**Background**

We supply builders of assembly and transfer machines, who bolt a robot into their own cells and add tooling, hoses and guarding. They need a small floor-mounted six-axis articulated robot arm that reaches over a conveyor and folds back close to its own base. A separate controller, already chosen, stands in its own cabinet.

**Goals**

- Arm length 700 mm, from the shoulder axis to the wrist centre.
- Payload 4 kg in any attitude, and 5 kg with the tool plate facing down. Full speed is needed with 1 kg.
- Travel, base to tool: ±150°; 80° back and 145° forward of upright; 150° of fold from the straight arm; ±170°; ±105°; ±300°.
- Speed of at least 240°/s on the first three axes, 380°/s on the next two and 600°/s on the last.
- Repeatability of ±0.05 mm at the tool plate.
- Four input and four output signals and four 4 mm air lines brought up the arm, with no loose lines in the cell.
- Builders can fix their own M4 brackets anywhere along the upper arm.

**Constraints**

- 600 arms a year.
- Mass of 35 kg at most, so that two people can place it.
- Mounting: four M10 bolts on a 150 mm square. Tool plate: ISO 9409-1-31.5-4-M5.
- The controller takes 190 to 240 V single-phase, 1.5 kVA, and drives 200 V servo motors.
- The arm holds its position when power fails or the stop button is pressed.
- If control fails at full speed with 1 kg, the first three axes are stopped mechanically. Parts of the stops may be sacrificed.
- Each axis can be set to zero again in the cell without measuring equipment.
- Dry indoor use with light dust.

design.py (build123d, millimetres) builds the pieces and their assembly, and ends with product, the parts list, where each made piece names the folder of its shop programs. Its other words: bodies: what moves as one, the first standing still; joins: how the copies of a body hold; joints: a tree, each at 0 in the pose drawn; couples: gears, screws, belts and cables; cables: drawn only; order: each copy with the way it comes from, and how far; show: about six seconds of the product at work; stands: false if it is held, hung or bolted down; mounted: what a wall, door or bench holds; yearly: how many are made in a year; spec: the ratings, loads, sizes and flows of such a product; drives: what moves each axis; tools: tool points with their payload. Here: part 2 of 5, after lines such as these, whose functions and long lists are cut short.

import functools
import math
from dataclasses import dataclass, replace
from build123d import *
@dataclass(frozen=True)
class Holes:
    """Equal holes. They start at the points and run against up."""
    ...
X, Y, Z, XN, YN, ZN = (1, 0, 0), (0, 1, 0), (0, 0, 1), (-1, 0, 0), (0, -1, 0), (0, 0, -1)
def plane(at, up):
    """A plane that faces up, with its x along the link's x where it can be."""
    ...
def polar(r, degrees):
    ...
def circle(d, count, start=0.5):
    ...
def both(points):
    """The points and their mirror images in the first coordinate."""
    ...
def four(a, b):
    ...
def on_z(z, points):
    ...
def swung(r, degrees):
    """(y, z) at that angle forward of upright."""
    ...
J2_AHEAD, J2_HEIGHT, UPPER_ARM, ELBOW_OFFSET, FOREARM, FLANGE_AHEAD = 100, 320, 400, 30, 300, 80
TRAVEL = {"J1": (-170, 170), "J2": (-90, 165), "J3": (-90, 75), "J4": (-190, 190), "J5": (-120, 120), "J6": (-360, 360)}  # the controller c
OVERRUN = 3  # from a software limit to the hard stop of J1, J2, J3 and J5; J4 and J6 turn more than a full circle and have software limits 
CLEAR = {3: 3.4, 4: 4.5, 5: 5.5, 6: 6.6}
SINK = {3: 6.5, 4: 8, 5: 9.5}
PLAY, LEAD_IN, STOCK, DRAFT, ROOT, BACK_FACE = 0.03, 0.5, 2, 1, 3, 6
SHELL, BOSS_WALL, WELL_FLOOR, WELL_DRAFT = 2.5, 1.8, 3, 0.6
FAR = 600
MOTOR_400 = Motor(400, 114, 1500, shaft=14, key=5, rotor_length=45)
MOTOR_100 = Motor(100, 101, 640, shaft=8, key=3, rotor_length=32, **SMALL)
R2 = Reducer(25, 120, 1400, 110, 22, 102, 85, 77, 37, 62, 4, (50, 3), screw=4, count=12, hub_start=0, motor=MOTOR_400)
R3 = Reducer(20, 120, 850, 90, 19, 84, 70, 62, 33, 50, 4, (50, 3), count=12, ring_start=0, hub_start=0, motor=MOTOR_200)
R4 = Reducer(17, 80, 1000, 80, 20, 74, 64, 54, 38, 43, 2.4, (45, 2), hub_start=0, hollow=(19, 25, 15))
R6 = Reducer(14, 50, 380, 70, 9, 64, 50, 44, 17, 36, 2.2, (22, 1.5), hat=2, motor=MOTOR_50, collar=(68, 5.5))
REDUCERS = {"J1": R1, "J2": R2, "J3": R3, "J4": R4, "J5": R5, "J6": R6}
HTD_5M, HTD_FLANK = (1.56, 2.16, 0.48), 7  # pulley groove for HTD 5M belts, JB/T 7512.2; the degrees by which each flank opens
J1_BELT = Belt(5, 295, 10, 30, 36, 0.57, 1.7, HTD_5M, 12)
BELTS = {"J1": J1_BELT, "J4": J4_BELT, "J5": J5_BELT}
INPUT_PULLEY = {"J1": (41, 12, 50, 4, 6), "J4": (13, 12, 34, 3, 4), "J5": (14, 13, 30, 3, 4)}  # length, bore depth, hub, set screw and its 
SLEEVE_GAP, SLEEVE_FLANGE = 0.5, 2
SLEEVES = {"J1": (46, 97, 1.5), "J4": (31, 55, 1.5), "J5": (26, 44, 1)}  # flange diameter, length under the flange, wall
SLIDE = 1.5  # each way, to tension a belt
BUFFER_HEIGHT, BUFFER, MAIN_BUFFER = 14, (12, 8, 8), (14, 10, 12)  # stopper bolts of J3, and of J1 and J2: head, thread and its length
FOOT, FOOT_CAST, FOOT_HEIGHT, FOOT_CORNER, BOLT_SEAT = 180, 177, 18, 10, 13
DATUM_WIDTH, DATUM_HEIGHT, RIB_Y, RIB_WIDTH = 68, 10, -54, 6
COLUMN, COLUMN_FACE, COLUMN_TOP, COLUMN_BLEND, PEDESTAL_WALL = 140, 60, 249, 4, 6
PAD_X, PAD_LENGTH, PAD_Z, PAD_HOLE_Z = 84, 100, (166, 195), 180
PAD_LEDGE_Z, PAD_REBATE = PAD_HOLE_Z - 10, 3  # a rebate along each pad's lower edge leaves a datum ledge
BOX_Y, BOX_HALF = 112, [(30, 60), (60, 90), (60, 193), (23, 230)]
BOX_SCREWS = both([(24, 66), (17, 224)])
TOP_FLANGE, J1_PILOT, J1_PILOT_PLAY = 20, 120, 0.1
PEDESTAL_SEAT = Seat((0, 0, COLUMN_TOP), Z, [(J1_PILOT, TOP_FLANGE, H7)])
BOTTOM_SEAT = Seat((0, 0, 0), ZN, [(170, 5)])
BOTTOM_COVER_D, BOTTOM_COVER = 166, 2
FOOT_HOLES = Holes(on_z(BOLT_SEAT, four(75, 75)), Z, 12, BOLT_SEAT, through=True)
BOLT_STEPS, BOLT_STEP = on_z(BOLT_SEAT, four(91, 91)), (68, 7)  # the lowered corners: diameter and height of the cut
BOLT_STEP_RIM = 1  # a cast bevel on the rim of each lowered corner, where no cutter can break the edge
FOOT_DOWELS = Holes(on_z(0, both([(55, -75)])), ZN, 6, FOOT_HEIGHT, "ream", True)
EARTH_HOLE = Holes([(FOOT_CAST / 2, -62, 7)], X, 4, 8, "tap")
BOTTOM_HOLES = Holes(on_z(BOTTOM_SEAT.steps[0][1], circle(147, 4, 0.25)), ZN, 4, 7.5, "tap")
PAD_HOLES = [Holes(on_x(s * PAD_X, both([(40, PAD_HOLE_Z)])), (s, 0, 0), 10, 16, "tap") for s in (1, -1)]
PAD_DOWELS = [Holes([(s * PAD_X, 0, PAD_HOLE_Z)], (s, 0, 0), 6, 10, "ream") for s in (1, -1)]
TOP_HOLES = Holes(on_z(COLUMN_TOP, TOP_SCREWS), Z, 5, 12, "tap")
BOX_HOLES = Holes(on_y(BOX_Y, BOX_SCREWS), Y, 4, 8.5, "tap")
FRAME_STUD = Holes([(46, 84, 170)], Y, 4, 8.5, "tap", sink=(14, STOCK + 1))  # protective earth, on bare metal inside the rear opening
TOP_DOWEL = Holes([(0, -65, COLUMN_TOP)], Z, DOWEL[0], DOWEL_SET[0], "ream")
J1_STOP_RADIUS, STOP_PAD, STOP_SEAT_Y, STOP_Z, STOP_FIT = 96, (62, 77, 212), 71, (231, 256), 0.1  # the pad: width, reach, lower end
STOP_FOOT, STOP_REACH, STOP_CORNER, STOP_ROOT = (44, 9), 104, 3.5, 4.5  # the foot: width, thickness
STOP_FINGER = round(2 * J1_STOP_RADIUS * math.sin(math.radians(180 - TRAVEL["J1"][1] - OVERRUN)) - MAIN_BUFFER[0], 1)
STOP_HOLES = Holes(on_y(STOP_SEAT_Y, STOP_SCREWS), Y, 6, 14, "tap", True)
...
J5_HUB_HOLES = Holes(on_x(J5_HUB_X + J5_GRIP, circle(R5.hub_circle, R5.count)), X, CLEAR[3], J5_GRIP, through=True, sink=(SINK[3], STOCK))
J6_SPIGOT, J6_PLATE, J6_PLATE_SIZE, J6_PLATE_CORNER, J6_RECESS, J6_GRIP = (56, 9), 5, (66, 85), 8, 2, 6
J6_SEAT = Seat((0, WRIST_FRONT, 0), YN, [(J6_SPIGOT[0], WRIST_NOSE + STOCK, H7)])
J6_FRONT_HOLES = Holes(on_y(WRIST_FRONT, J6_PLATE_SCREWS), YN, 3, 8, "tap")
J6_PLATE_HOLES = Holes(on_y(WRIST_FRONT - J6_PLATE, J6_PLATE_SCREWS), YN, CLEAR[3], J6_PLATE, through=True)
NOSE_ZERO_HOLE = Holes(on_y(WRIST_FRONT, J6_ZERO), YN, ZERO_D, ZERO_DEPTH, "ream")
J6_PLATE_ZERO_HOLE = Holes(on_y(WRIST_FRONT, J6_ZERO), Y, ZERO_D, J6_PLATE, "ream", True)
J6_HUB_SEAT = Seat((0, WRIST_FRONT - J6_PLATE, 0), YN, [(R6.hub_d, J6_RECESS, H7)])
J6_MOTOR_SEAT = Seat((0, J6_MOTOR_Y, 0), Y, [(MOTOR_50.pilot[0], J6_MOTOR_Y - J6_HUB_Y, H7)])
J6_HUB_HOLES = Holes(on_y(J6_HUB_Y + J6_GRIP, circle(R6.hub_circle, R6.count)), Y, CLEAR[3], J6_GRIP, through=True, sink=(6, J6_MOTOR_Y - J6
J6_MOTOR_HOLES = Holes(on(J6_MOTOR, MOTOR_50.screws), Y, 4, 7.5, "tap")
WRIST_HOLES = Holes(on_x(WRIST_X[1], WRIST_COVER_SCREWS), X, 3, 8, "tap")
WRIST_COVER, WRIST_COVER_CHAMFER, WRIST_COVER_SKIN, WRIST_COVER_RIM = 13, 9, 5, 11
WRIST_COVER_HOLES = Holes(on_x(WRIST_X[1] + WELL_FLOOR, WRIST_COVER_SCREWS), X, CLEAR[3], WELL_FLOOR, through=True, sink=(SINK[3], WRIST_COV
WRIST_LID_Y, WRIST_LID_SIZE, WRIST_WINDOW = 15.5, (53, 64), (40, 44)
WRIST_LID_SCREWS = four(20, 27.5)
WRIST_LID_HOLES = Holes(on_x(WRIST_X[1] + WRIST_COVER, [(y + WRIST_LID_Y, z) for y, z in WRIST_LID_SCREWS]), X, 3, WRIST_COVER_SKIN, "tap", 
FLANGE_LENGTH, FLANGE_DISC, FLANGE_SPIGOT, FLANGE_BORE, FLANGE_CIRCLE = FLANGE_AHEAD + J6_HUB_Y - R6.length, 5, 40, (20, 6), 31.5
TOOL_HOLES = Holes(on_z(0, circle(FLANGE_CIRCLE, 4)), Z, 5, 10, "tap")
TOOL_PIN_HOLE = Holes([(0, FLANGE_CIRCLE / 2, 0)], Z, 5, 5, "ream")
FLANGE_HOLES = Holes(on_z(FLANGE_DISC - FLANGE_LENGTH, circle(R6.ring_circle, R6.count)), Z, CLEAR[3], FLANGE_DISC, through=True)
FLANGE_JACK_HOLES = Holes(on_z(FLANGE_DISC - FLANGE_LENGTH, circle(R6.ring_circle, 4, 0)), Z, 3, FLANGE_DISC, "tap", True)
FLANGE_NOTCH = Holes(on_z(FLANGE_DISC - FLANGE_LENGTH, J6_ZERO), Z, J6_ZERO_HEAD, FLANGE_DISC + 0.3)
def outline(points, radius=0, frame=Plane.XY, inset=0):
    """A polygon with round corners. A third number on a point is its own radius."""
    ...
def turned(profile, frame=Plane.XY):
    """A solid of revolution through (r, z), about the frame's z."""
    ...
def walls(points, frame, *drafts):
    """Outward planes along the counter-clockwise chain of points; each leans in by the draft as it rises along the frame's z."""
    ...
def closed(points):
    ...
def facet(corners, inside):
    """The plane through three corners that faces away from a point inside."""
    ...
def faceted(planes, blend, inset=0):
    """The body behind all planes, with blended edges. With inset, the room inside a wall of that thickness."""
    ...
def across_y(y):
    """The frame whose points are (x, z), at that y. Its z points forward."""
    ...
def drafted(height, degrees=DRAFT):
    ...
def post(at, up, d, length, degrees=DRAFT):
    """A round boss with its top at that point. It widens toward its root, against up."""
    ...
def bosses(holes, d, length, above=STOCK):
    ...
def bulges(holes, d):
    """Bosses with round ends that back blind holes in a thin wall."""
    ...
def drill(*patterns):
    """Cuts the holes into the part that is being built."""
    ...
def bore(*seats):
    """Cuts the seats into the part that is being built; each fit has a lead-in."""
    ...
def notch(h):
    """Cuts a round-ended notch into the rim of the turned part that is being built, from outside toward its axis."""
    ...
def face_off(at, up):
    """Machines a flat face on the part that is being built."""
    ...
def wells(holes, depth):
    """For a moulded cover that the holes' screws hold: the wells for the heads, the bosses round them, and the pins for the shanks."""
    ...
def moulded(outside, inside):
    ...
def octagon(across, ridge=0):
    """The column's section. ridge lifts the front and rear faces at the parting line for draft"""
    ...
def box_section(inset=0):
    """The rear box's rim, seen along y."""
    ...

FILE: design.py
@functools.cache
def pedestal_outside():
    """As cast, parted at x = 0, with its ends running on past the faces that are machined."""
    run, half = 3 * STOCK, FOOT_CAST / 2
    with BuildPart() as body:
        extrude(outline([(0, -half - drafted(half) / 2, 0), *((half, s * (half - drafted(half) / 2)) for s in (-1, 1)), (0, half + drafted(half) / 2, 0),
                         *((-half, s * (half - drafted(half) / 2)) for s in (1, -1))], FOOT_CORNER, Plane.XY.offset(-run)), FOOT_HEIGHT + run)
        for lean in (DRAFT, -DRAFT):
            split(bisect_by=Plane((0, 0, FOOT_HEIGHT), z_dir=(drafted(1, lean), 0, 1)), keep=Keep.BOTTOM)
        r, deep = BOLT_STEP[0] / 2 + BOLT_STEP_RIM, 1.5 * BOLT_STEP_RIM
        for x, y, _ in BOLT_STEPS:
            top = plane((x, y, FOOT_HEIGHT - drafted(abs(x))), (math.copysign(drafted(1), x), 0, 1))
            add(turned([(0, -deep), (r - deep, -deep), (r + deep, deep), (0, deep)], top), mode=Mode.SUBTRACT)
        extrude(outline(octagon(COLUMN, drafted(COLUMN_FACE / 2)), COLUMN_BLEND), COLUMN_TOP + run)
        fillet([e for e in body.edges() if BOLT_SEAT < e.bounding_box().min.Z and e.bounding_box().max.Z < FOOT_HEIGHT + 1
                and max(math.hypot(v.X, v.Y) for v in e.vertices()) < 0.56 * COLUMN], ROOT + 1)
        rim = [(0, BOX_HALF[0][1] - drafted(BOX_HALF[0][0]), 0), *BOX_HALF, (0, BOX_HALF[-1][1] + drafted(BOX_HALF[-1][0]), 0), *both(BOX_HALF)[len(BOX_HALF):]]
        extrude(outline(rim, COLUMN_BLEND + PEDESTAL_WALL, across_y(BOX_Y + run)), BOX_Y + run - COLUMN_FACE / 2)
        for s in (1, -1):
            pad = Plane((s * (PAD_X + STOCK), 0, sum(PAD_Z) / 2), x_dir=Y, z_dir=(-s, 0, 0))
            with BuildSketch(pad):
                RectangleRounded(PAD_LENGTH, PAD_Z[1] - PAD_Z[0], ROOT)
            extrude(amount=PAD_X + STOCK - COLUMN_FACE / 2 - PEDESTAL_WALL * 2, taper=-DRAFT)
            for y, width, high in ((0, DATUM_WIDTH, DATUM_HEIGHT), (RIB_Y, RIB_WIDTH, BOLT_SEAT)):
                with BuildSketch(Plane((s * (half - 1), y, (high - 2 * run) / 2), x_dir=Y, z_dir=(s, 0, 0))):
                    RectangleRounded(width, high + 2 * run, 2)
                extrude(amount=FOOT / 2 + STOCK - half + 1, taper=5)
        front, back = -FOOT / 2 - STOCK, -FOOT / 2 + STOCK  # the front datum pad has flanks at 45 degrees, so that the mill leaves no square edge
        add(faceted([*walls(closed([(front, -2 * run), (back, -2 * run), (back, DATUM_HEIGHT + STOCK), (front, DATUM_HEIGHT - STOCK)]), Plane.YZ, DRAFT, -DRAFT),
                     *(plane((s * DATUM_WIDTH / 2, -FOOT / 2, 0), (s, -1, 0)) for s in (1, -1))], 0))
        width, reach, low = STOP_PAD
        add(faceted([*walls([(reach, low), (reach, COLUMN_TOP)], Plane.YZ, DRAFT, -DRAFT), plane((0, J1_PILOT / 2, 0), YN), plane((0, 0, low), ZN),
                     plane((0, 0, COLUMN_TOP + run + 1), Z), plane((width / 2, 0, 0), X), plane((-width / 2, 0, 0), XN)], 1.5))
        face_off((0, 0, -run), ZN)
    return body.part


@functools.cache
def pedestal_room(run=3 * STOCK):
    """The cored room, which runs out at the bottom, the top and the rear."""
    with BuildPart() as room:
        extrude(outline(octagon(COLUMN - 2 * PEDESTAL_WALL), COLUMN_BLEND, Plane.XY.offset(-run)), COLUMN_TOP - TOP_FLANGE + run)
        fillet(room.edges().group_by(Axis.Z)[-1], ROOT)
        add(turned([(0, COLUMN_TOP / 2), (J1_PILOT / 2 - STOCK, COLUMN_TOP / 2), (J1_PILOT / 2 - STOCK, COLUMN_TOP + run), (0, COLUMN_TOP + run)]))
        extrude(across_y(BOX_Y + run) * box_section(PEDESTAL_WALL), BOX_Y + run - COLUMN_FACE / 2)
        web = replace(FRAME_STUD, at=[Vector(FRAME_STUD.at[0]) + Vector(PEDESTAL_WALL, -PEDESTAL_WALL, 0)])
        add([*bulges(BOX_HOLES, 10), *bulges(FRAME_STUD, 12), *bulges(web, 12)], mode=Mode.SUBTRACT)
    return room.part


def stop_pocket():
    half = STOP_FOOT[0] / 2 + STOP_FIT
    return outline(both([(half, STOP_SEAT_Y), (half, STOP_SEAT_Y + 2 * STOP_FOOT[1])]), STOP_CORNER - 0.2, Plane.XY.offset(STOP_Z[0]))


def make_pedestal():
    with BuildPart() as pedestal:
        add(pedestal_outside())
        add(pedestal_room(), mode=Mode.SUBTRACT)
        for at, up in (((0, 0, 0), ZN), ((0, 0, COLUMN_TOP), Z), ((0, BOX_Y, 0), Y), ((0, -FOOT / 2, 0), YN), ((FOOT / 2, 0, 0), X), ((-FOOT / 2, 0, 0), XN)):
            face_off(at, up)
        with Locations(*[(s * (PAD_X + STOCK), 0, sum(PAD_Z) / 2) for s in (1, -1)]):
            Box(2 * STOCK, 2 * PAD_LENGTH, PAD_LENGTH, mode=Mode.SUBTRACT)
        with Locations(*[(s * PAD_X, 0, PAD_LEDGE_Z) for s in (1, -1)]):
            Box(2 * PAD_REBATE, 2 * PAD_LENGTH, PAD_Z[1] - PAD_Z[0], align=(Align.CENTER, Align.CENTER, Align.MAX), mode=Mode.SUBTRACT)
        with Locations(*BOLT_STEPS):
            Cylinder(BOLT_STEP[0] / 2, BOLT_STEP[1], align=(Align.CENTER, Align.CENTER, Align.MIN), mode=Mode.SUBTRACT)
        extrude(stop_pocket(), STOP_Z[1] - STOP_Z[0], mode=Mode.SUBTRACT)
        bore(PEDESTAL_SEAT, BOTTOM_SEAT)
        drill(FOOT_HOLES, FOOT_DOWELS, EARTH_HOLE, BOTTOM_HOLES, *PAD_HOLES, *PAD_DOWELS, TOP_HOLES, TOP_DOWEL, BOX_HOLES, STOP_HOLES, FRAME_STUD)
    return pedestal.part


def stop_block_outline():
    half, front, finger = STOP_FOOT[0] / 2, STOP_SEAT_Y + STOP_FOOT[1], STOP_FINGER / 2
    side = [(half, STOP_SEAT_Y, STOP_CORNER), (half, front, 1), (finger, front, STOP_ROOT), (finger, STOP_REACH, 2)]
    return outline([*side, *((-x, y, r) for x, y, r in side[::-1])], frame=Plane.XY.offset(STOP_Z[0]))


def make_stop_block():
    with BuildPart() as block:
        extrude(stop_block_outline(), STOP_Z[1] - STOP_Z[0])
        drill(STOP_BLOCK_HOLES)
    return block.part


def make_bottom_cover():
    with BuildPart() as cover:
        with BuildSketch():
            Circle(BOTTOM_COVER_D / 2)
            with Locations(*[p[:2] for p in BOTTOM_HOLES.at]):
                Circle(CLEAR[4] / 2, mode=Mode.SUBTRACT)
        extrude(amount=BOTTOM_COVER)
    return cover.part


def j1_plate_outline():
    return outline(octagon(COLUMN), J1_PLATE_HEIGHT - J1_PLATE_BAND + 1, Plane.XY.offset(COLUMN_TOP))


def make_j1_plate():
    with BuildPart() as plate:
        extrude(j1_plate_outline(), J1_PLATE_HEIGHT)
        chamfer(plate.edges().group_by(Axis.Z)[-1], J1_PLATE_HEIGHT - J1_PLATE_BAND)
        r = (J1_PILOT - J1_PILOT_PLAY) / 2
        add(turned([(0, 0), (r, 0), (r, LEAD_IN - J1_PLATE_FLOOR), (r - LEAD_IN, -J1_PLATE_FLOOR), (0, -J1_PLATE_FLOOR)], Plane.XY.offset(COLUMN_TOP)))
        bore(J1_PLATE_SEAT)
        drill(J1_PLATE_HOLES, J1_RING_HOLES, POST_HOLES, J1_PLATE_DOWEL, J1_ZERO_HOLE)
    return plate.part


J1_MOTOR_HOLES = Holes(on_z(0, [(x, y + J1_BELT.centres) for x, y in MOTOR_400.screws]), ZN, 4, J1_MOTOR_PLATE, "tap", True)
MOTOR_PLATE_HOLES = Holes(on_z(0, MOTOR_100.screws), ZN, 4, MOTOR_PLATE, "tap", True)


def make_j1_fork():
    front, rear = FORK_Y
    with BuildPart() as fork:
        with BuildSketch():
            add(outline(both([(FORK_GAP / 2, front), (FORK_HALF, -FORK_GAP / 2), (FORK_HALF, rear)]), POST_EDGE))
            with Locations((0, rear / 2)):
                SlotCenterToCenter(rear, FORK_GAP, rotation=90, mode=Mode.SUBTRACT)
            with Locations(*POSTS):
                Circle(CLEAR[5] / 2, mode=Mode.SUBTRACT)
            with Locations(*J1_TENSION_SCREWS):
                SlotCenterToCenter(2 * SLIDE, CLEAR[5], rotation=90, mode=Mode.SUBTRACT)
        extrude(amount=J1_MOTOR_PLATE)
        drill(CLAMP_POST_HOLES)
    return fork.part


def make_j1_motor_plate():
    with BuildPart() as plate:
        with BuildSketch():
            add(outline(both([(J1_SLIDER_HALF, y) for y in J1_SLIDER_Y]), POST_EDGE))
            for y, d in ((J1_BELT.centres, MOTOR_400.pilot[0] + 0.3), J1_EYE):
                with Locations((0, y)):
                    Circle(d / 2, mode=Mode.SUBTRACT)
        extrude(amount=J1_MOTOR_PLATE)
        drill(J1_MOTOR_HOLES, J1_TENSION_HOLES)
    return plate.part


def clamp_plate_outlines():
    """The flat part up to the bend, as (x, y), and the tongue from the bend's end, as (x, z)."""
    (x, y), (width, drop) = CLAMP_POSTS[0], TONGUE
    half, wide, ear = width / 2, x + POST_EDGE, TONGUE_EAR
    flat = [(wide, y - POST_EDGE, POST_EDGE), (wide, y + POST_EDGE, POST_EDGE), (half, TONGUE_START - 2 * CLAMP_PLATE, CLAMP_PLATE), (half, TONGUE_START, 0)]
    tongue = [(half + ear, -drop, 1), (half + ear, ear - drop, 1), (half, ear - drop, 0.5), (half, -TONGUE_BEND, 0)]
    with BuildSketch() as seat:
        add(outline([*flat, *((-a, b, r) for a, b, r in flat[::-1])]))
        with Locations(*CLAMP_POSTS):
            Circle(CLEAR[5] / 2, mode=Mode.SUBTRACT)
    return seat.sketch, outline([*tongue, *((-a, b, r) for a, b, r in tongue[::-1])])


def make_clamp_plate():
    """The harness is tied to its tongue. For a change of belt the ties are cut."""
    seat, tongue = clamp_plate_outlines()
    with BuildPart() as plate:
        extrude(seat, CLAMP_PLATE, dir=Z)
        revolve(plate.faces().sort_by(Axis.Y)[-1], Axis((0, TONGUE_START, -TONGUE_BEND), XN), 90)
        extrude(across_y(TONGUE_Y) * tongue, CLAMP_PLATE, dir=YN)
    return plate.part


def sliding_plate(edge, ears):
    """A plate for a 40 mm motor. Its slots run along the belt."""
    with BuildPart() as plate:
        extrude(edge, MOTOR_PLATE)
        with BuildSketch():
            with Locations(*ears):
                SlotCenterToCenter(2 * SLIDE, CLEAR[4], rotation=90)
            Circle(MOTOR_100.pilot[0] / 2 + 0.15)
        extrude(amount=MOTOR_PLATE, mode=Mode.SUBTRACT)
        drill(MOTOR_PLATE_HOLES)
    return plate.part


def make_motor_plate():
    """For the J5 motor."""
    half, tip = MOTOR_PLATE_SIDE / 2, MOTOR_EAR + SLIDE + MOTOR_EAR_RADIUS
    return sliding_plate(outline(both([(MOTOR_EAR_RADIUS, -tip), (half, -half), (half, half), (MOTOR_EAR_RADIUS, tip)]), MOTOR_EAR_RADIUS), MOTOR_EARS)


def make_j4_motor_plate():
    half, (x, y), (beyond, beside) = MOTOR_PLATE_SIDE / 2, J4_EARS[0], J4_WING
    return sliding_plate(outline(both([(x + beyond, y - beside), (x + beyond, y + beside), (half, 0), (half, half)]), MOTOR_EAR_RADIUS), J4_EARS)


def make_gasket():
    with BuildPart() as gasket:
        with BuildSketch():
            add(box_section())
            add(outline(both(HOUSING_HALF), HOUSING_BLEND + 3, inset=HOUSING_WALL), mode=Mode.SUBTRACT)
            with Locations(*BOX_SCREWS):
                Circle(CLEAR[4] / 2, mode=Mode.SUBTRACT)
        extrude(amount=GASKET)
    return gasket.part


def housing_planes(stock=0):
    return [*walls(closed(both(HOUSING_HALF)), across_y(HOUSING_Y + HOUSING_FLANGE), -HOUSING_DRAFT), plane((0, HOUSING_REAR + stock, 0), Y),
            INLET_FACE.offset(stock), plane((0, BOX_Y - 20, 0), YN)]


@functools.cache
def housing_outside():
    """As cast, parted at its flange."""
    with BuildPart() as housing:
        add(faceted(housing_planes(STOCK), HOUSING_BLEND))
        face_off((0, HOUSING_Y + 1, 0), YN)
        extrude(across_y(HOUSING_Y - STOCK) * box_section(), -STOCK - HOUSING_FLANGE - 0.5, taper=HOUSING_DRAFT)
    return housing.part


@functools.cache
def housing_room():
    with BuildPart() as room:
        add(faceted(housing_planes(), HOUSING_BLEND + 3, HOUSING_WALL))
        add([b for h in (BOARD_HOLES, EARTH_STUD) for b in bosses(h, 9, HOUSING_REAR - h.at[0][1])], mode=Mode.SUBTRACT)
    return room.part


def make_connector_housing():
    with BuildPart() as housing:
        add(housing_outside())
        add(housing_room(), mode=Mode.SUBTRACT)
        face_off((0, HOUSING_Y, 0), YN)
        face_off((0, HOUSING_REAR, 0), Y)
        split(bisect_by=INLET_FACE, keep=Keep.BOTTOM)
        drill(INLET_HOLES, BASE_AIR, GROMMET_HOLE, HOUSING_HOLES, BOARD_HOLES, EARTH_STUD)
    return housing.part


def board_outline():
    x, y = BOARD_SIZE[0] / 2, BOARD_SIZE[1] / 2
    return both([(x, -y), (x, y - BOARD_CORNER), (x - BOARD_CORNER, y)])


def make_battery_board():
    with BuildPart() as board:
        extrude(outline(board_outline()), BOARD_THICKNESS)
        with Locations(*on_z(BOARD_THICKNESS, BOARD_SCREWS)):
            Hole(BOARD_HOLE / 2)
        x, y, d = CELL_PEG  # for the cell holder's rivets
        with Locations((x, CELL_Y - y, BOARD_THICKNESS), (-x, CELL_Y + y, BOARD_THICKNESS)):
            Hole(d / 2)
    return board.part


# Shoulder

def barrel_chain():
    """The shoulder's side outline from its top, round the front, to its underside."""
    a, b = BARREL, BARREL_FACE
    return [(b, a), (-b, a), (-a, b), (-a, -b), (-b, -a), (b, -a), (a, -b)]


def shoulder_planes(run):
    """run: how far the body goes on past the faces that are machined."""
    (side, y0), (end, y1) = TAIL_SIDE, TAIL_END
    return [*walls(barrel_chain()[:-1], Plane.YZ, DRAFT, -DRAFT), *walls([(y1, 0), (y1, 1)], Plane.YZ, DRAFT, -DRAFT), LID_PLANE.offset(run),
            *walls([(SHOULDER_X[1], TAIL_FLAT), (side, y0), (end, y1)], Plane.XY), *walls([(-end, y1), (-side, y0)], Plane.XY),
            plane((SHOULDER_X[1] + run, 0, 0), X), plane((SHOULDER_X[0] - run, 0, 0), XN)]


def under_tail(z, y=TAIL_STEP):
    """The step under the tail, which clears the J1 plate."""
    chain = [(FAR, z), (y, z), (y - 40, z - 40)]
    with BuildPart() as step:
        for lean in (DRAFT, -DRAFT):
            add(faceted([*walls(chain, Plane.YZ, -lean), plane((0, 0, 0), XN if lean > 0 else X)], 0))
    return step.part


@functools.cache
def shoulder_outside():
    """As cast, parted at x = 0."""
    width, height, proud = SHOULDER_PAD
    with BuildPart() as body:
        add(faceted(shoulder_planes(3 * STOCK), SHOULDER_BLEND))
        add(under_tail(SHOULDER_UNDER - STOCK - drafted(SHOULDER_X[1]), TAIL_STEP - 1), mode=Mode.SUBTRACT)
        add(faceted([*walls(closed([(-BARREL - proud, -height / 2), (5 - BARREL, -height / 2), (5 - BARREL, height / 2), (-BARREL - proud, height / 2)]),
                            Plane.YZ, DRAFT, -DRAFT),
                     plane((SHOULDER_PAD_X + width / 2, 0, 0), X), plane((SHOULDER_PAD_X - width / 2, 0, 0), XN)], 1.5))
    return body.part


@functools.cache
def shoulder_mouths(run=3 * STOCK):
    """The openings under the end cover, in the barrel and on into the tail, and under the lid."""
    inset = SHOULDER_WALL + 0.5

    def mouth(corner, *chain):
        return faceted([*walls(barrel_chain()[:-1], Plane.YZ, -DRAFT), LID_PLANE.offset(-3), *walls(chain, Plane.YZ, -DRAFT),
                        plane((SHOULDER_X[0] + 30 + corner, 0, 0), X), plane((SHOULDER_X[0] - run - inset - corner, 0, 0), XN)], corner + inset, inset)

    rear = MOUTH_END + SHOULDER_WALL
    return (mouth(MOUTH_CORNERS[0], (rear - MOUTH_CORNERS[1] - inset, 0), (rear - MOUTH_CORNERS[1] - inset, 1)),
            mouth(MOUTH_CORNERS[1], (0, SHOULDER_UNDER), (rear, SHOULDER_UNDER), (rear, 0)),
            turned([(0, -18), (LID_OPENING / 2, -18), (LID_OPENING / 2, 44 + run), (0, 44 + run)], Plane((0, J2_AHEAD, 0))))


@functools.cache
def shoulder_room(run=3 * STOCK):
    with BuildPart() as room:
        add(faceted(shoulder_planes(0), SHOULDER_BLEND, SHOULDER_WALL))
        add(faceted([plane((J2_HUB_X - J2_WALL - STOCK, 0, 0), XN), plane((0, BARREL, 0), Y)], SHOULDER_BLEND), mode=Mode.SUBTRACT)
        add(shoulder_mouths(run))
        add(under_tail(SHOULDER_UNDER + SHOULDER_WALL + 1, TAIL_STEP - 3), mode=Mode.SUBTRACT)
        add(turned([(0, SHOULDER_FLOOR), (J1_BOSS / 2 - 2, SHOULDER_FLOOR, ROOT), (J1_BOSS_FOOT / 2, SHOULDER_UNDER), (0, SHOULDER_UNDER)],
                   Plane((0, J2_AHEAD, 0))), mode=Mode.SUBTRACT)
        add([*bulges(SHOULDER_COVER_HOLES, 12), *bulges(LID_HOLES, 10), *bulges(SHOULDER_SERVICE, 10),
             post(Vector(J1_STOP_HOLE.at[0]) + Vector(Z) * J1_STOP_HOLE.depth, Z, J1_STOP_BOSS[0], J1_STOP_HOLE.depth, J1_STOP_BOSS[1]),
             post(Vector(TAIL_ZERO_HOLE.at[0]) + Vector(Z) * TAIL_ZERO_HOLE.depth, Z, 12, TAIL_ZERO_HOLE.depth)], mode=Mode.SUBTRACT)
    return room.part


def dovetail(low, high, grow=0):
    """The arc's key between two heights above J2."""
    return both([(ARC_KEY_WIDTH / 2 + grow + drafted(ARC_KEY_TOP - z, ARC_LEAN), z) for z in (low, high)])


def key_notch():
    return outline(dovetail(KEY_NOTCH_FLOOR, ARC_KEY_TOP + 10, STOP_FIT / 2), KEY_CORNER, Plane.YZ.offset(SHOULDER_X[1]))


def make_shoulder():
    with BuildPart() as shoulder:
        add(shoulder_outside())
        add(shoulder_room(), mode=Mode.SUBTRACT)
        face_off((SHOULDER_X[1], 0, 0), X)
        face_off((SHOULDER_X[0], 0, 0), XN)
        split(bisect_by=LID_PLANE, keep=Keep.BOTTOM)
        with Locations((0, TAIL_STEP - 1, SHOULDER_UNDER)):
            Box(FAR, FAR, FAR, align=(Align.CENTER, Align.MIN, Align.MAX), mode=Mode.SUBTRACT)
        bore(J2_SEAT, J1_SEAT)
        extrude(key_notch(), -KEY_NOTCH_DEPTH, mode=Mode.SUBTRACT)
        drill(J2_WALL_HOLES, J1_HUB_HOLES, J1_STOP_HOLE, SHOULDER_SERVICE, SHOULDER_COVER_HOLES, LID_HOLES, ARC_HOLES, TAIL_ZERO_HOLE, SHOULDER_ZERO_HOLE)
    return shoulder.part


def make_shoulder_lid():
    with BuildPart() as lid:
        extrude(outline(both(LID_HALF), 5), LID)
        with Locations(*on_z(LID, LID_SCREWS)):
            Hole(CLEAR[3] / 2)
    return lid.part

@functools.cache
def shoulder_cover():
    """Outside and inside."""
    x0, x1, lean = SHOULDER_X[0], SHOULDER_X[0] - SHOULDER_COVER_DEPTH, drafted(-SHOULDER_X[0])
    top = [tuple(LID_PLANE.from_local_coords((0, v, 0)))[1:] for v in (0, -100)]
    chain = [(SHOULDER_COVER_END, -BARREL), (SHOULDER_COVER_END, 0)], top, [(y * (1 - lean / BARREL), z * (1 - lean / BARREL)) for y, z in barrel_chain()[:-1]]
    planes = [p for c in chain for p in walls(c, Plane.YZ.offset(x0), -2) + walls(c, Plane.YZ.offset(x0 - SHOULDER_COVER_BAND), -45)]
    planes += [plane((x1, 0, 0), XN), plane((x0 + 20, 0, 0), X)]
    sinks, posts, pins = wells(SHOULDER_COVER_HOLES, SHOULDER_COVER_DEPTH + 1)
    step = walls([(FAR, SHOULDER_UNDER), (TAIL_STEP, SHOULDER_UNDER), (TAIL_STEP - 40, SHOULDER_UNDER - 40)], Plane.YZ.offset(x0), 2)

    def stepped(inset):
        cut = faceted(step, STEP_ROOT, -inset)
        with BuildPart() as body:
            add(faceted(planes, SHOULDER_BLEND - 2, inset))
            add(cut, mode=Mode.SUBTRACT)
            face_off((x0 + 1, 0, 0), X)
            rim = body.faces().sort_by(Axis.X)[-1].edges()
            on_step = [f for f in body.faces() if cut.distance_to(f.position_at(0.5, 0.5)) < 0.001]
            fillet([e for e in Shell(on_step).edges() if e not in rim and sum(e in f.edges() for f in on_step) == 1], STEP_BLEND - inset)
        return body.part

    with BuildPart() as outside:
        add(stepped(0))
        add(sinks, mode=Mode.SUBTRACT)
        face_off((x0, 0, 0), X)
    with BuildPart() as inside:
        add(stepped(SHELL))
        add(posts, mode=Mode.SUBTRACT)
        add([*pins, post((x1, *SHOULDER_CONDUIT), XN, FITTING_THREAD + 0.5, SHELL + 1)])
    return outside.part, inside.part


def make_shoulder_cover():
    return moulded(*shoulder_cover())


ARC_CLEAR_HOLES = Holes(on_z(ARC_THICKNESS, ARC_SCREWS), Z, CLEAR[4], ARC_THICKNESS, through=True)


def arc_outlines():
    """The arc, whose ends touch the stopper bolt's head, and the foot of its key."""
    ends = []
    for angle, lean, s in zip(ARC_STRIKES, ARC_END_LEANS, (-1, 1)):
        toward, along = Vector(polar(1, 90 + s * (90 - lean))), Vector(polar(1, 90 - s * lean))
        touch = Vector(swung(J2_STOP_RADIUS, angle)) + toward * MAIN_BUFFER[0] / 2
        ends += [tuple(touch + along * far)[:2] for far in (-ARC_THICKNESS, ARC_RADII[0])][::s]
    with BuildSketch() as band:
        Circle(ARC_RADII[1])
        Circle(ARC_RADII[0], mode=Mode.SUBTRACT)
        add(outline(ends), mode=Mode.INTERSECT)
        fillet(band.vertices(), 0.5)
    corners = dovetail(KEY_NOTCH_FLOOR + ARC_KEY_PLAY, ARC_KEY_TOP)
    return band.sketch, outline([(y, z, 0.5 if z == ARC_KEY_TOP else KEY_CORNER) for y, z in corners])


def make_stop_arc():
    band, foot = arc_outlines()
    with BuildPart() as arc:
        extrude(foot, ARC_KEY_PLAY - KEY_NOTCH_DEPTH)
        Cylinder(ARC_RADII[0], 2 * KEY_FOOT_START, mode=Mode.SUBTRACT)
        extrude(band, ARC_THICKNESS)
        drill(ARC_CLEAR_HOLES)
    return arc.part


def adapter_profile(seat, wall, m):
    """(r, z) of a motor adapter. The motor's face is z = 0; the spigot with its O-ring groove points to +z."""
    r, spigot, pilot, top = seat.behind / 2 - 1, (seat.steps[-1][0] - PLAY) / 2, m.pilot[0] / 2, ADAPTER_FLANGE + wall - 0.3
    groove, width, root, c = ADAPTER_FLANGE + O_RING_GROOVE[0], O_RING_GROOVE[1], seat.steps[-1][0] / 2 - 0.75 * O_RING, LEAD_IN
    outside = [(r - c, 0), (r, c), (r, ADAPTER_FLANGE), (spigot, ADAPTER_FLANGE), (spigot, groove), (root, groove), (root, groove + width),
               (spigot, groove + width), (spigot, top - c), (spigot - c, top)]
    return outside, [(ADAPTER_BORE / 2, top), (ADAPTER_BORE / 2, m.pilot[1] + 0.5), (pilot, m.pilot[1] + 0.5), (pilot, c), (pilot + c, 0)]


def adapter_holes(r):
    sunk = r.screw + 0.5
    return (Holes(on_z(sunk, circle(r.hub_circle, r.count, r.hub_start)), ZN, CLEAR[r.screw], ADAPTER_FLANGE - sunk, through=True, sink=(SINK[r.screw], sunk)),
            Holes(on_z(0, r.motor.screws), ZN, 4, ADAPTER_FLANGE, "tap", True))


def adapter(seat, wall, r, *more_holes):
    outside, inside = adapter_profile(seat, wall, r.motor)
    with BuildPart() as disc:
        revolve(outline(outside + inside, 0, Plane.XZ), Axis.Z)
        drill(*adapter_holes(r), *more_holes)
    return disc.part


def make_j2_adapter():
    return adapter(J2_SEAT, J2_WALL, R2)


def make_j3_adapter():
    return adapter(J3_SEAT, J3_WALL, R3, J3_POST_HOLE)


# Upper arm

def beam_points(half):
    return [(BEAM_X + h, -y, r) for h, y, r in half] + [(BEAM_X + h, y, r) for h, y, r in reversed(half)]


def beam_section():
    """As extruded."""
    top = BEAM_X + BEAM_DEPTH
    groove = [(top + 1, GROOVE_MOUTH / 2, 0), (top - GROOVE_LIP, GROOVE_MOUTH / 2, 0.4), (top - GROOVE_LIP, GROOVE_WIDTH / 2, 0.4),
              (top - GROOVE_DEPTH, GROOVE_WIDTH / 2, 0.6)]
    with BuildSketch() as section:
        add(outline(beam_points([(-BEAM_STOCK, *BEAM_HALF[0][1:]), *BEAM_HALF[1:]])))
        add(outline(beam_points(MIDDLE_CELL)), mode=Mode.SUBTRACT)
        for s in (1, -1):
            add(outline([(BEAM_X + h, s * y, r) for h, y, r in SIDE_CELL]), mode=Mode.SUBTRACT)
            add(outline([(x, s * GROOVE_PITCH / 2 + k * y, r) for k in (1, -1) for x, y, r in groove[::k]]), mode=Mode.SUBTRACT)
    return section.sketch


def bolt_notch():
    """In the beam's floor, open to its lower end."""
    (y, z), r, (inner, outer) = J2_BOLT, MAIN_BUFFER[0] / 2, BOLT_ROOM
    return outline([(y + r + inner, z + r + inner), (y - r - outer, z + r + inner), (y - r - outer, BEAM_Z[0] - 2 * r), (y + r + inner, BEAM_Z[0] - 2 * r)],
                   r + inner, Plane.YZ.offset(BEAM_X))


def make_beam():
    with BuildPart() as beam:
        extrude(Plane.XY.offset(BEAM_Z[0]) * beam_section(), BEAM_Z[1] - BEAM_Z[0])
        face_off((BEAM_X, 0, 0), XN)
        bore(*BEAM_SEATS)
        extrude(bolt_notch(), BEAM_FLOOR + NOTCH_RUN, mode=Mode.SUBTRACT)
        drill(J2_RING_HOLES, J3_RING_HOLES, BEAM_PIN_HOLE, J3_STOP_HOLES, BEAM_ZERO_HOLES, *BEAM_END_HOLES)
    return beam.part


def j2_block_outline():
    """The front cell's section, less the play; it lies on the cell's floor."""
    return outline([(BEAM_X + h - J2_BLOCK_PLAY, -y, r) for h, y, r in SIDE_CELL], frame=Plane.XY.offset(J2_BLOCK_Z[0]), inset=J2_BLOCK_PLAY)


def make_j2_stop_block():
    with BuildPart() as block:
        extrude(j2_block_outline(), J2_BLOCK_Z[1] - J2_BLOCK_Z[0])
        drill(J2_STOP_HOLE, BLOCK_PIN_HOLE)
    return block.part


CAP_HOLES = replace(BEAM_END_HOLES[1], at=on_z(0, CAP_SCREWS))


@functools.cache
def beam_cap():
    """Outside and inside. The cap seats on z = 0."""
    rim, middle, under = closed(beam_points(BEAM_HALF)), (BEAM_X + BEAM_DEPTH / 2, 0, 0), plane((0, 0, -20), ZN)
    wide, (((a0, a1), b0), ((c0, c1), b1)) = BEAM_HALF[0][1], (CAP_PEAK_BASE, CAP_PEAK_TOP)
    low = [*walls(rim, Plane.XY, CAP_DRAFT), under,
           facet(((BEAM_X + BEAM_DEPTH, 0, CAP_BAND), (BEAM_X + BEAM_DEPTH, 1, CAP_BAND), (BEAM_X + c1, 0, CAP_RIDGE)), middle),
           *(facet(((BEAM_X, s * wide, CAP_BAND), (BEAM_X + 1, s * wide, CAP_BAND), (BEAM_X, s * b0 / 2, CAP_RIDGE)), middle) for s in (1, -1))]
    peak = [*(p.offset(-1) for p in walls(rim, Plane.XY, CAP_DRAFT)), under.offset(-2), plane((0, 0, CAP_PEAK), Z),
            *(facet(((BEAM_X + a, 0, CAP_BAND), (BEAM_X + a, 1, CAP_BAND), (BEAM_X + c, 0, CAP_PEAK)), middle) for a, c in ((a0, c0), (a1, c1))),
            *(facet(((BEAM_X + a0, s * b0, CAP_BAND), (BEAM_X + a1, s * (b0 - 8), CAP_BAND), (BEAM_X + c0, s * b1, CAP_PEAK)), middle) for s in (1, -1))]
    sinks, posts, pins = wells(CAP_HOLES, CAP_PEAK)
    with BuildPart() as outside:
        add([faceted(low, CAP_BLEND), faceted(peak, CAP_BLEND)])
        add(sinks, mode=Mode.SUBTRACT)
        face_off((0, 0, 0), ZN)
    with BuildPart() as inside:
        add([faceted(low, CAP_BLEND, SHELL), faceted(peak, CAP_BLEND, SHELL)])
        add(posts, mode=Mode.SUBTRACT)
        add(pins)
    return outside.part, inside.part


def make_beam_cap():
    return moulded(*beam_cap())


# Elbow

def elbow_planes(stock=0):
    """The faces that housing and cover share. The housing is parted at SEAM_X, and the cover is drawn to the rear."""
    side, lean = Plane.YZ.offset(SEAM_X), drafted(1)
    return [*walls([(ELBOW_FRONT, ELBOW_TOP), *ELBOW_CHIN], side, DRAFT, -DRAFT),
            *walls([*ELBOW_ROOF, *ELBOW_KEEL], across_y(SEAM_FRONT), -DRAFT),
            Plane((SEAM_X, SEAM_FRONT, ELBOW_TOP), z_dir=(lean, 0, 1)), Plane((SEAM_X, SEAM_FRONT, ELBOW_BOTTOM), z_dir=(lean, lean, -1)),
            facet(ELBOW_FACET, (0, 0, 0)), plane((ELBOW_X[1] + stock, 0, 0), X)]


def cover_region(gap=0):
    """All that lies on the cover's side of the stepped seam."""
    slant = drafted(SEAM_REAR - SEAM_FRONT, SEAM_LEAN)
    corners = [(-FAR, SEAM_FRONT - gap), (SEAM_X - slant + gap, SEAM_FRONT - gap, SEAM_CORNER + gap), (SEAM_X + gap, SEAM_REAR), (FAR, SEAM_REAR), (FAR, FAR),
               (-FAR, FAR)]
    with BuildPart() as region:
        extrude(outline(corners), FAR, both=True)
    return region.part


@functools.cache
def elbow_outside():
    """As cast, before the core takes the cover's share out of it."""
    return faceted([*elbow_planes(STOCK), plane((0, SEAM_REAR + 40, 0), Y)], ELBOW_BLEND)


@functools.cache
def elbow_room():
    j3_inner, j4_inner = J3_HUB_X - J3_WALL - STOCK, J4_HAT_Y + J4_WALL
    with BuildPart() as room:
        add(faceted([*elbow_planes(), plane((0, SEAM_REAR + 40, 0), Y)], ELBOW_BLEND + 1, ELBOW_WALL))
        add(turned([(0, j3_inner), (J3_BOSS / 2 - 4, j3_inner, ROOT), (J3_BOSS / 2 + 2, ELBOW_X[1]), (0, ELBOW_X[1])], Plane.YZ), mode=Mode.SUBTRACT)
        add(turned([(0, j4_inner), (J4_BOSS / 2 - 2, j4_inner, ROOT), (J4_BOSS / 2 + 2, ELBOW_FRONT), (0, ELBOW_FRONT)], plane((0, 0, ELBOW_OFFSET), Y)),
            mode=Mode.SUBTRACT)
        add(post((SEAM_X - SEAM_CORNER, SEAM_FRONT, ELBOW_BOTTOM + KEEL_PAD[1]), Z, *KEEL_PAD), mode=Mode.SUBTRACT)
        add([*bosses(J4_PLATE_HOLES, 11, J4_PLATE_Y - ELBOW_FRONT), *bosses(ELBOW_STUD, 12, ELBOW_STUD.at[0][1] - ELBOW_FRONT)], mode=Mode.SUBTRACT)
        add([*bulges(ELBOW_COVER_HOLES, 24), *bulges(ELBOW_STOP_HOLES, 16), *(b for h in ELBOW_SERVICE for b in bulges(h, 17)),
             *(b for h in (ELBOW_ZERO_HOLE, ELBOW_SIDE_HOLE, J4_ZERO_HOLE) for b in bulges(h, 11))], mode=Mode.SUBTRACT)
    return room.part


def make_elbow_housing():
    with BuildPart() as housing:
        add(elbow_outside())
        add(elbow_room(), mode=Mode.SUBTRACT)
        add(cover_region(SEAM_GAP), mode=Mode.SUBTRACT)
        face_off((ELBOW_X[1], 0, 0), X)
        bore(J3_SEAT, J4_SEAT)
        drill(J3_WALL_HOLES, J4_RING_HOLES, ELBOW_STOP_HOLES, ELBOW_ZERO_HOLE, ELBOW_SIDE_HOLE, J4_ZERO_HOLE, ELBOW_COVER_HOLES, J4_PLATE_HOLES, ELBOW_STUD,
              *ELBOW_SERVICE)
    return housing.part


@functools.cache
def elbow_cover():
    """Outside and inside."""
    planes = [*elbow_planes()[:-1], *walls(ELBOW_BACK, Plane.YZ), *walls([(ELBOW_X[1], SEAM_REAR), (ELBOW_REAR_X, ELBOW_REAR)], Plane.XY)]
    sinks, posts, pins = wells(ELBOW_COVER_HOLES, ELBOW_REAR - SEAM_REAR + 1)
    with BuildPart() as outside:
        add(faceted(planes, ELBOW_BLEND))
        add(cover_region(), mode=Mode.INTERSECT)
        add(sinks, mode=Mode.SUBTRACT)
    with BuildPart() as inside:
        add(faceted(planes, ELBOW_BLEND, SHELL))
        add(posts, mode=Mode.SUBTRACT)
        add(pins)
    return outside.part, inside.part


def panel_notch():
    """The opening under the I/O panel. It widens outward, and runs on as the mould's slide."""
    (length, half), deep = NOTCH, SHELL + 1
    corners = [(-5, -half - drafted(length), 1), (length, -half, 20), (length, half, 20), (-5, half + drafted(length), 1)]
    with BuildPart() as opening:
        extrude(outline(corners, frame=PANEL_PLANE.offset(-deep), inset=drafted(deep, NOTCH_DRAFT)), length / 2, taper=-NOTCH_DRAFT)
    return opening.part


def make_elbow_cover():
    with BuildPart() as cover:
        add(moulded(*elbow_cover()))
        add(panel_notch(), mode=Mode.SUBTRACT)
        drill(PANEL_HOLES)
    return cover.part


def make_io_panel():
    with BuildPart() as panel:
        with BuildSketch():
            with Locations((sum(PANEL_SPAN) / 2, 0)):
                RectangleRounded(PANEL_SPAN[1] - PANEL_SPAN[0], 2 * PANEL_HALF, PANEL_CORNER)
            for points, d in (([PANEL_CONDUIT], FITTING_THREAD + 0.5), ([PANEL_SOCKET], SOCKET_THREAD + 0.3), (PANEL_AIR, AIR_THREAD + 0.3),
                              (PANEL_SCREWS, CLEAR[3]), ([PANEL_STUD], CLEAR[4])):
                with Locations(*points):
                    Circle(d / 2, mode=Mode.SUBTRACT)
            with Locations((PANEL_SOCKET[0] + SOCKET_KEY + 0.15, PANEL_SOCKET[1])):  # the flat that clocks the socket
                Rectangle(2, SOCKET_THREAD, align=(Align.MIN, Align.CENTER))
        extrude(amount=PANEL)
    return panel.part


# Forearm

def neck_profile():
    """(r, y) of the neck: outside from the spigot to the start of the flare and on from its end, and inside."""
    front, rear, c, spigot = FOREARM_REAR, FOREARM_REAR + NECK_LENGTH, LEAD_IN, (NECK_SPIGOT[0] - PLAY) / 2
    tip, hub, flange, relief = front - NECK_SPIGOT[1], R4.hub_d / 2, SLEEVES["J4"][0] / 2, rear - NECK_RELIEF[1]
    return ([(spigot - c, tip), (spigot, tip + c), (spigot, front), (NECK_D / 2, front), (NECK_D / 2, rear - NECK_RIM - NECK_FLARE[1])],
            [(NECK_FLARE[0] / 2, rear - NECK_RIM), (NECK_FLARE[0] / 2, rear)],
            [(NECK_RELIEF[0] / 2, rear), (NECK_RELIEF[0] / 2, relief), (hub + c, relief), (hub, relief - c), (hub, J4_HUB_Y), (flange, J4_HUB_Y),
             (flange, J4_HUB_Y - SLEEVE_FLANGE),
             (R4.hollow[0] / 2 + 1.5, J4_HUB_Y - SLEEVE_FLANGE), (R4.hollow[0] / 2 + 1.5, J4_HUB_Y - NECK_WEB), (NECK_BORE / 2, J4_HUB_Y - NECK_WEB),
             (NECK_BORE / 2, tip)])


def make_neck():
    shank, rim, inside = neck_profile()
    with BuildPart() as neck:
        with BuildSketch():
            with BuildLine():
                Polyline(*rim, *inside, *shank)
                RadiusArc(shank[-1], rim[0], NECK_CURVE)
            make_face()
        revolve(axis=Axis.Y)
        drill(NECK_HUB_HOLES, NECK_HOLES, NECK_DOWEL)
        notch(NECK_NOTCH)
    return neck.part


def cheek_outline(frame, inset=0, rear=FOREARM_REAR):
    """The side outline of forearm and belt cover: round about J5, and square at the rear."""
    r, ends = CHEEK_RADIUS - inset, []
    for s, (y, z) in ((1, FOREARM_TOP), (-1, FOREARM_BOTTOM)):
        touch = math.degrees(math.atan2(z, y) + s * math.acos(CHEEK_RADIUS / math.hypot(y, z)))
        ends.append([polar(r, touch), (y, z - s * inset), (rear, z - s * inset)])
    with BuildSketch(frame) as sketch:
        with BuildLine():
            Polyline(*ends[0], *ends[1][::-1])
            ThreePointArc(ends[1][0], (-r, 0), ends[0][0])
        make_face()
        fillet(sketch.vertices().group_by(Axis.X)[-1], FOREARM_CORNER)
    return sketch.sketch


def block_planes(rear=FOREARM_REAR):
    """The sides of the motor block, which lean in toward the forearm cover."""
    return walls(closed([*BLOCK_FRONT, (rear, FOREARM_BOTTOM[1]), (rear, FOREARM_TOP[1])]), Plane.YZ.offset(CHEEK_X[0]), DRAFT)


def wrist_room(grow=0, start=CHEEK_X[1]):
    r = WRIST_ROOM + grow
    return turned([(0, start), (r, start, ROOT), (r + drafted(FAR / 4), start + FAR / 4), (0, start + FAR / 4)], Plane.YZ)


@functools.cache
def forearm_casting():
    """As cast, parted at the belt side's face."""
    x0, x1, rear = CHEEK_X[0] - STOCK, FOREARM_SEAM + STOCK, FOREARM_REAR + 2 * STOCK
    with BuildPart() as forearm:
        extrude(cheek_outline(Plane.YZ.offset(x0), rear=rear), x1 - x0, dir=X, taper=DRAFT)
        with BuildPart(mode=Mode.SUBTRACT):  # the room beside the one cheek, in which the wrist swings
            with Locations((CHEEK_X[1], 0, 0)):
                Box(FAR / 4, FAR, FAR, align=(Align.MIN, Align.CENTER, Align.CENTER))
            add(faceted(block_planes()[:3], FOREARM_COVER_BLEND), mode=Mode.SUBTRACT)
            add(wrist_room())
        add(bosses(J5_STOP_HOLE, J5_STOP_PAD[0], J5_STOP_HOLE.depth))
        for h in FOREARM_SERVICE:
            with BuildSketch(Plane.YZ.offset(x0)):
                with Locations((FOREARM_PAD_Y, h.at[0][2] - h.up[2] * FOREARM_PAD[2])):
                    RectangleRounded(FOREARM_PAD[0], 2 * FOREARM_PAD[2], 4)
            extrude(amount=FOREARM_PAD[1] + STOCK, taper=DRAFT)
        with BuildPart(mode=Mode.SUBTRACT):
            sides = closed([*BLOCK_FRONT, *((FOREARM_REAR - REAR_WALL - STOCK + FOREARM_WALL, p[1]) for p in (FOREARM_BOTTOM, FOREARM_TOP))])
            add(faceted([*walls(sides, Plane.YZ.offset(FOREARM_SEAM), -DRAFT), plane((CHEEK_X[0] + FOREARM_FLOOR - FOREARM_WALL - 1.5, 0, 0), XN),
                         plane((FOREARM_COVER_X, 0, 0), X)], FOREARM_WALL + 5.5, FOREARM_WALL + 1.5))
            add(turned([(0, CHEEK_X[0]), (WRIST_ROOM + FOREARM_WALL + 3, CHEEK_X[0]), (WRIST_ROOM + FOREARM_WALL + 0.5, FOREARM_COVER_X), (0, FOREARM_COVER_X)],
                       Plane.YZ), mode=Mode.SUBTRACT)
            add(bosses(FOREARM_COVER_HOLES, 12, FOREARM_SEAM - CHEEK_X[0], 2 * STOCK), mode=Mode.SUBTRACT)
    return forearm.part


def cheek_pocket():
    y, z, length, height, depth = CHEEK_POCKET
    return faceted([*walls(closed([(y + a, z + b) for a, b in four(length / 2, height / 2)]), Plane.YZ.offset(CHEEK_X[0]), 3),
                    plane((CHEEK_X[0] + depth, 0, 0), X), plane((CHEEK_X[0] - 12, 0, 0), XN)], 4)


def motor_window():
    (a, b), along, corner = MOTOR_WINDOW
    return outline([(a, -along / 2), (b, -along / 2), (b, along / 2), (a, along / 2)], corner, J5_MOTOR)


def make_forearm():
    with BuildPart() as forearm:
        add(forearm_casting())
        add(cheek_pocket(), mode=Mode.SUBTRACT)
        face_off((CHEEK_X[0], 0, 0), XN)
        face_off((FOREARM_SEAM, 0, 0), X)
        face_off((0, FOREARM_REAR, 0), Y)
        extrude(motor_window(), -FOREARM_FLOOR - STOCK, mode=Mode.SUBTRACT)
        bore(J5_SEAT, FOREARM_SEAT)
        drill(J5_RING_HOLES, J5_STOP_HOLE, J5_PLATE_HOLES, CABLE_HOLE, FOREARM_HOLES, ACCESS_HOLES, BELT_COVER_HOLES, FOREARM_COVER_HOLES, *FOREARM_SERVICE,
              FOREARM_POST_HOLE, FOREARM_DOWEL, CHEEK_ZERO_HOLE, CHEEK_HOLES, FOREARM_TOP_HOLE, GUARD_HOLES)
    return forearm.part


def make_belt_guard():
    (centres, width, along), hole = GUARD_SLOT, GUARD_BASE.to_local_coords(Vector(CABLE_HOLE.at[0]))
    with BuildPart() as guard:
        with BuildSketch():
            add(outline(GUARD_OUTLINE))
            Circle(GUARD_EYE / 2, mode=Mode.SUBTRACT)
            with Locations(hole - hole.normalized() * along):
                SlotCenterToCenter(centres, width, rotation=hole.get_angle(Vector(X)), mode=Mode.SUBTRACT)
            with Locations(*GUARD_POSTS):
                Circle(CLEAR[3] / 2, mode=Mode.SUBTRACT)
        extrude(amount=GUARD)
    return guard.part


@functools.cache
def belt_cover():
    """Outside and inside."""
    x0, height = CHEEK_X[0], BELT_COVER_RINGS[-1][0]
    sinks, posts, pins = wells(BELT_COVER_HOLES, height + 1)
    inner = [(-1, SHELL, SHELL)] + [(h - SHELL * k, side + SHELL * math.sqrt(1 - k * k) * 1.1, rear + SHELL)
                                    for (h, side, rear), k in zip(BELT_COVER_RINGS[1:], (0.35, 0.7, 0.85, 1))]
    with BuildPart() as outside:
        loft([cheek_outline(Plane.YZ.offset(x0 - h), side, FOREARM_REAR - rear) for h, side, rear in BELT_COVER_RINGS], ruled=True)
        add(sinks, mode=Mode.SUBTRACT)
    with BuildPart() as inside:
        loft([cheek_outline(Plane.YZ.offset(x0 - h), side, FOREARM_REAR - rear) for h, side, rear in inner], ruled=True)
        add(posts, mode=Mode.SUBTRACT)
        add(pins)
    return outside.part, inside.part


def make_belt_cover():
    return moulded(*belt_cover())


@functools.cache
def forearm_cover():
    """Outside and inside."""
    middle = (FOREARM_SEAM, FOREARM_PAD_Y, 10)
    planes = [*block_planes(FOREARM_REAR + drafted(FOREARM_SEAM - CHEEK_X[0])), *(facet(f, middle) for f in FOREARM_FACETS), plane((FOREARM_COVER_X, 0, 0), X),
              plane((FOREARM_SEAM - 15, 0, 0), XN)]
    sinks, posts, pins = wells(FOREARM_COVER_HOLES, FOREARM_COVER_X - FOREARM_SEAM + 1)
    with BuildPart() as outside:
        add(faceted(planes, FOREARM_COVER_BLEND))
        add([wrist_room(), *sinks], mode=Mode.SUBTRACT)
        face_off((FOREARM_SEAM, 0, 0), XN)
    with BuildPart() as inside:
        add(faceted(planes, FOREARM_COVER_BLEND, SHELL))
        add([wrist_room(SHELL), *posts], mode=Mode.SUBTRACT)
        add(pins)
    return outside.part, inside.part


def make_forearm_cover():
    return moulded(*forearm_cover())


# Wrist

def wrist_points(front=WRIST_FRONT, corner=WRIST_CORNER, nose=0):
    half = [(front, WRIST_HALF[0][1], nose), *((y, z, corner) for y, z in WRIST_HALF[1:])]
    return [(y, -z, r) for y, z, r in half] + half[::-1]

@functools.cache
def wrist_outside():
    """As cast, parted at the cover's face."""
    x0, x1, (length, height, width), top = WRIST_X[0] - STOCK, WRIST_X[1] + STOCK, WRIST_LUG, WRIST_HALF[0][1]
    with BuildPart() as body:
        extrude(outline(wrist_points(WRIST_FRONT - 2 * STOCK), frame=Plane.YZ.offset(x1)), x0 - x1, taper=DRAFT)
        extrude(outline([(length / 2 + 2, top - 2, 0), (length / 4, top + height, 4), (-length / 4, top + height, 4), (-length / 2 - 2, top - 2, 0)],
                        frame=Plane.YZ.offset(x1)), -width - STOCK, taper=DRAFT)
    return body.part


@functools.cache
def wrist_hollow():
    (x0, x1), boss = WRIST_X, J5_HUB_X + J5_GRIP + 1.5
    with BuildPart() as room:
        sides = closed(wrist_points(WRIST_FRONT + WRIST_NOSE - WRIST_WALL))
        add(faceted([*walls(sides, Plane.YZ.offset(x1 + STOCK), -DRAFT), plane((x0 + WRIST_FLOOR - WRIST_WALL, 0, 0), XN), plane((x1 + 20, 0, 0), X)],
                    WRIST_WALL + 4, WRIST_WALL))
        add(turned([(0, x0 - STOCK), (J5_BOSS / 2 + 8, x0 - STOCK), (J5_BOSS / 2 - 3, boss), (0, boss)], Plane.YZ), mode=Mode.SUBTRACT)
        add(bosses(WRIST_HOLES, 11, x1 - x0, 2 * STOCK), mode=Mode.SUBTRACT)
    return room.part


def make_wrist_body():
    sweep = TRAVEL["J5"][1] + OVERRUN
    with BuildPart() as body:
        add(wrist_outside())
        add(wrist_hollow(), mode=Mode.SUBTRACT)
        face_off((WRIST_X[0], 0, 0), XN)
        face_off((WRIST_X[1], 0, 0), X)
        face_off((0, WRIST_FRONT, 0), YN)
        with BuildSketch(Plane.YZ.offset(WRIST_X[0])):  # the groove for the stop screw's head
            with BuildLine() as track:
                CenterArc((0, 0), J5_STOP_RADIUS, -sweep, 2 * sweep)
            SlotArc(track.edges()[0], J5_GROOVE[0])
        extrude(amount=J5_GROOVE[1], mode=Mode.SUBTRACT)
        bore(WRIST_SEAT, J6_SEAT)
        drill(J5_HUB_HOLES, J6_FRONT_HOLES, WRIST_HOLES, LUG_HOLE, NOSE_ZERO_HOLE)
    return body.part


def wrist_cover_outlines():
    """The cover's edge, the pocket under it and the window."""
    edge = outline(wrist_points(nose=WRIST_COVER_CHAMFER + 0.5), frame=Plane.YZ.offset(WRIST_X[1]))
    pocket = outline(wrist_points(corner=WRIST_COVER_RIM + 8, nose=WRIST_COVER_RIM + 8), frame=Plane.YZ.offset(WRIST_X[1]), inset=WRIST_COVER_RIM)
    window = outline([(y + WRIST_LID_Y, z) for y, z in four(WRIST_WINDOW[0] / 2, WRIST_WINDOW[1] / 2)], 8, Plane.YZ.offset(WRIST_X[1]))
    return edge, pocket, window


def make_wrist_cover():
    edge, pocket, window = wrist_cover_outlines()
    with BuildPart() as cover:
        extrude(edge, WRIST_COVER)
        chamfer(cover.edges().group_by(Axis.X)[-1], WRIST_COVER_CHAMFER)
        extrude(pocket, WRIST_COVER - WRIST_COVER_SKIN, mode=Mode.SUBTRACT)
        extrude(window, WRIST_COVER, mode=Mode.SUBTRACT)
        drill(WRIST_COVER_HOLES, WRIST_LID_HOLES)
    return cover.part


def make_wrist_lid():
    with BuildPart() as lid:
        with BuildSketch():
            RectangleRounded(*WRIST_LID_SIZE, 4)
            with Locations(*WRIST_LID_SCREWS):
                Circle(CLEAR[3] / 2, mode=Mode.SUBTRACT)
        extrude(amount=LID)
    return lid.part


def j6_plate_outline():
    return outline(four(J6_PLATE_SIZE[0] / 2, J6_PLATE_SIZE[1] / 2), J6_PLATE_CORNER, across_y(WRIST_FRONT))


def make_j6_plate():
    r, length = (J6_SPIGOT[0] - PLAY) / 2, J6_SPIGOT[1]
    with BuildPart() as plate:
        extrude(j6_plate_outline(), J6_PLATE)
        add(turned([(0, 0), (r, 0), (r, length - LEAD_IN), (r - LEAD_IN, length), (0, length)], plane((0, WRIST_FRONT, 0), Y)))
        bore(J6_HUB_SEAT, J6_MOTOR_SEAT)
        drill(J6_PLATE_HOLES, J6_HUB_HOLES, J6_MOTOR_HOLES, J6_PLATE_ZERO_HOLE)
    return plate.part


def flange_profile():
    """(r, z) of the tool flange: outside, the tool's bore, and the recess for the reducer's spigot."""
    c, spigot, disc, back, (d, depth) = LEAD_IN, (FLANGE_SPIGOT - PLAY) / 2, FLANGE_DISC - FLANGE_LENGTH, -FLANGE_LENGTH, FLANGE_BORE
    return ([(spigot - c, 0), (spigot, -c), (spigot, disc), (R6.ring_d / 2 - c, disc), (R6.ring_d / 2, disc - c), (R6.ring_d / 2, back)],
            [(0, -depth), (d / 2, -depth), (d / 2, -c), (d / 2 + c, 0)],
            [(R6.boss[0] / 2 + c, back), (R6.boss[0] / 2, back + c), (R6.boss[0] / 2, back + R6.boss[1] + 0.5), (0, back + R6.boss[1] + 0.5)])


def make_tool_flange():
    outside, front, rear = flange_profile()
    with BuildPart() as flange:
        revolve(outline(outside + rear + front, 0, Plane.XZ), Axis.Z)
        drill(TOOL_HOLES, TOOL_PIN_HOLE, FLANGE_HOLES, FLANGE_JACK_HOLES)
        notch(FLANGE_NOTCH)
    return flange.part


# Input pulleys and cable sleeves

def toothed_section(belt, teeth):
    """A pulley's section: grooves with a round root and flanks that open, between teeth with rounded tips."""
    (root, depth, tip), rim = belt.groove, belt.rim(teeth)
    x, y = polar(root, 90 + HTD_FLANK)
    mouth = y + drafted(depth, HTD_FLANK)
    with BuildSketch() as groove:
        with BuildLine():
            Polyline((x, -y), (x + depth, -mouth), (x + depth, mouth), (x, y))
            ThreePointArc((x, y), (-root, 0), (x, -y))
        make_face()
    with BuildSketch() as toothed:
        Circle(rim)
        with PolarLocations(rim - depth + root, teeth):
            add(groove.sketch, mode=Mode.SUBTRACT)
        fillet(toothed.vertices().group_by(lambda v: round(Vector(v).length, 3))[-1], tip)
    return toothed.sketch


def grooves(belt, teeth, z0, z1):
    """Cuts the belt's grooves into the part that is being built."""
    with BuildSketch(Plane.XY.offset(z0)) as gaps:
        Circle(belt.rim(teeth) + 1)
        add(toothed_section(belt, teeth), mode=Mode.SUBTRACT)
    extrude(gaps.sketch, z1 - z0, mode=Mode.SUBTRACT)


def pulley_profile(joint):
    """(r, z) of an input pulley, outside and inside. The shaft's end is z = 0, and the teeth lie toward +z."""
    (length, deep, hub, *_), belt, (hollow, shaft, _) = INPUT_PULLEY[joint], BELTS[joint], REDUCERS[joint].hollow
    rim, end, c = belt.rim(belt.large), length - deep, LEAD_IN
    return ([(hub / 2, -deep), (hub / 2, end - belt.face), (rim, end - belt.face), (rim, end)],
            [(hollow / 2 + 1, end), (hollow / 2 + 1, 0), (shaft / 2, 0), (shaft / 2, c - deep), (shaft / 2 + c, -deep)])


def set_screw_holes(joint):
    _, deep, hub, d, _ = INPUT_PULLEY[joint]
    wall = (hub - REDUCERS[joint].hollow[1]) / 2
    return [Holes([(*polar(hub / 2, a), d - deep + (d > 3))], (*polar(1, a), 0), d, wall, "tap", True) for a in (0, 90)]
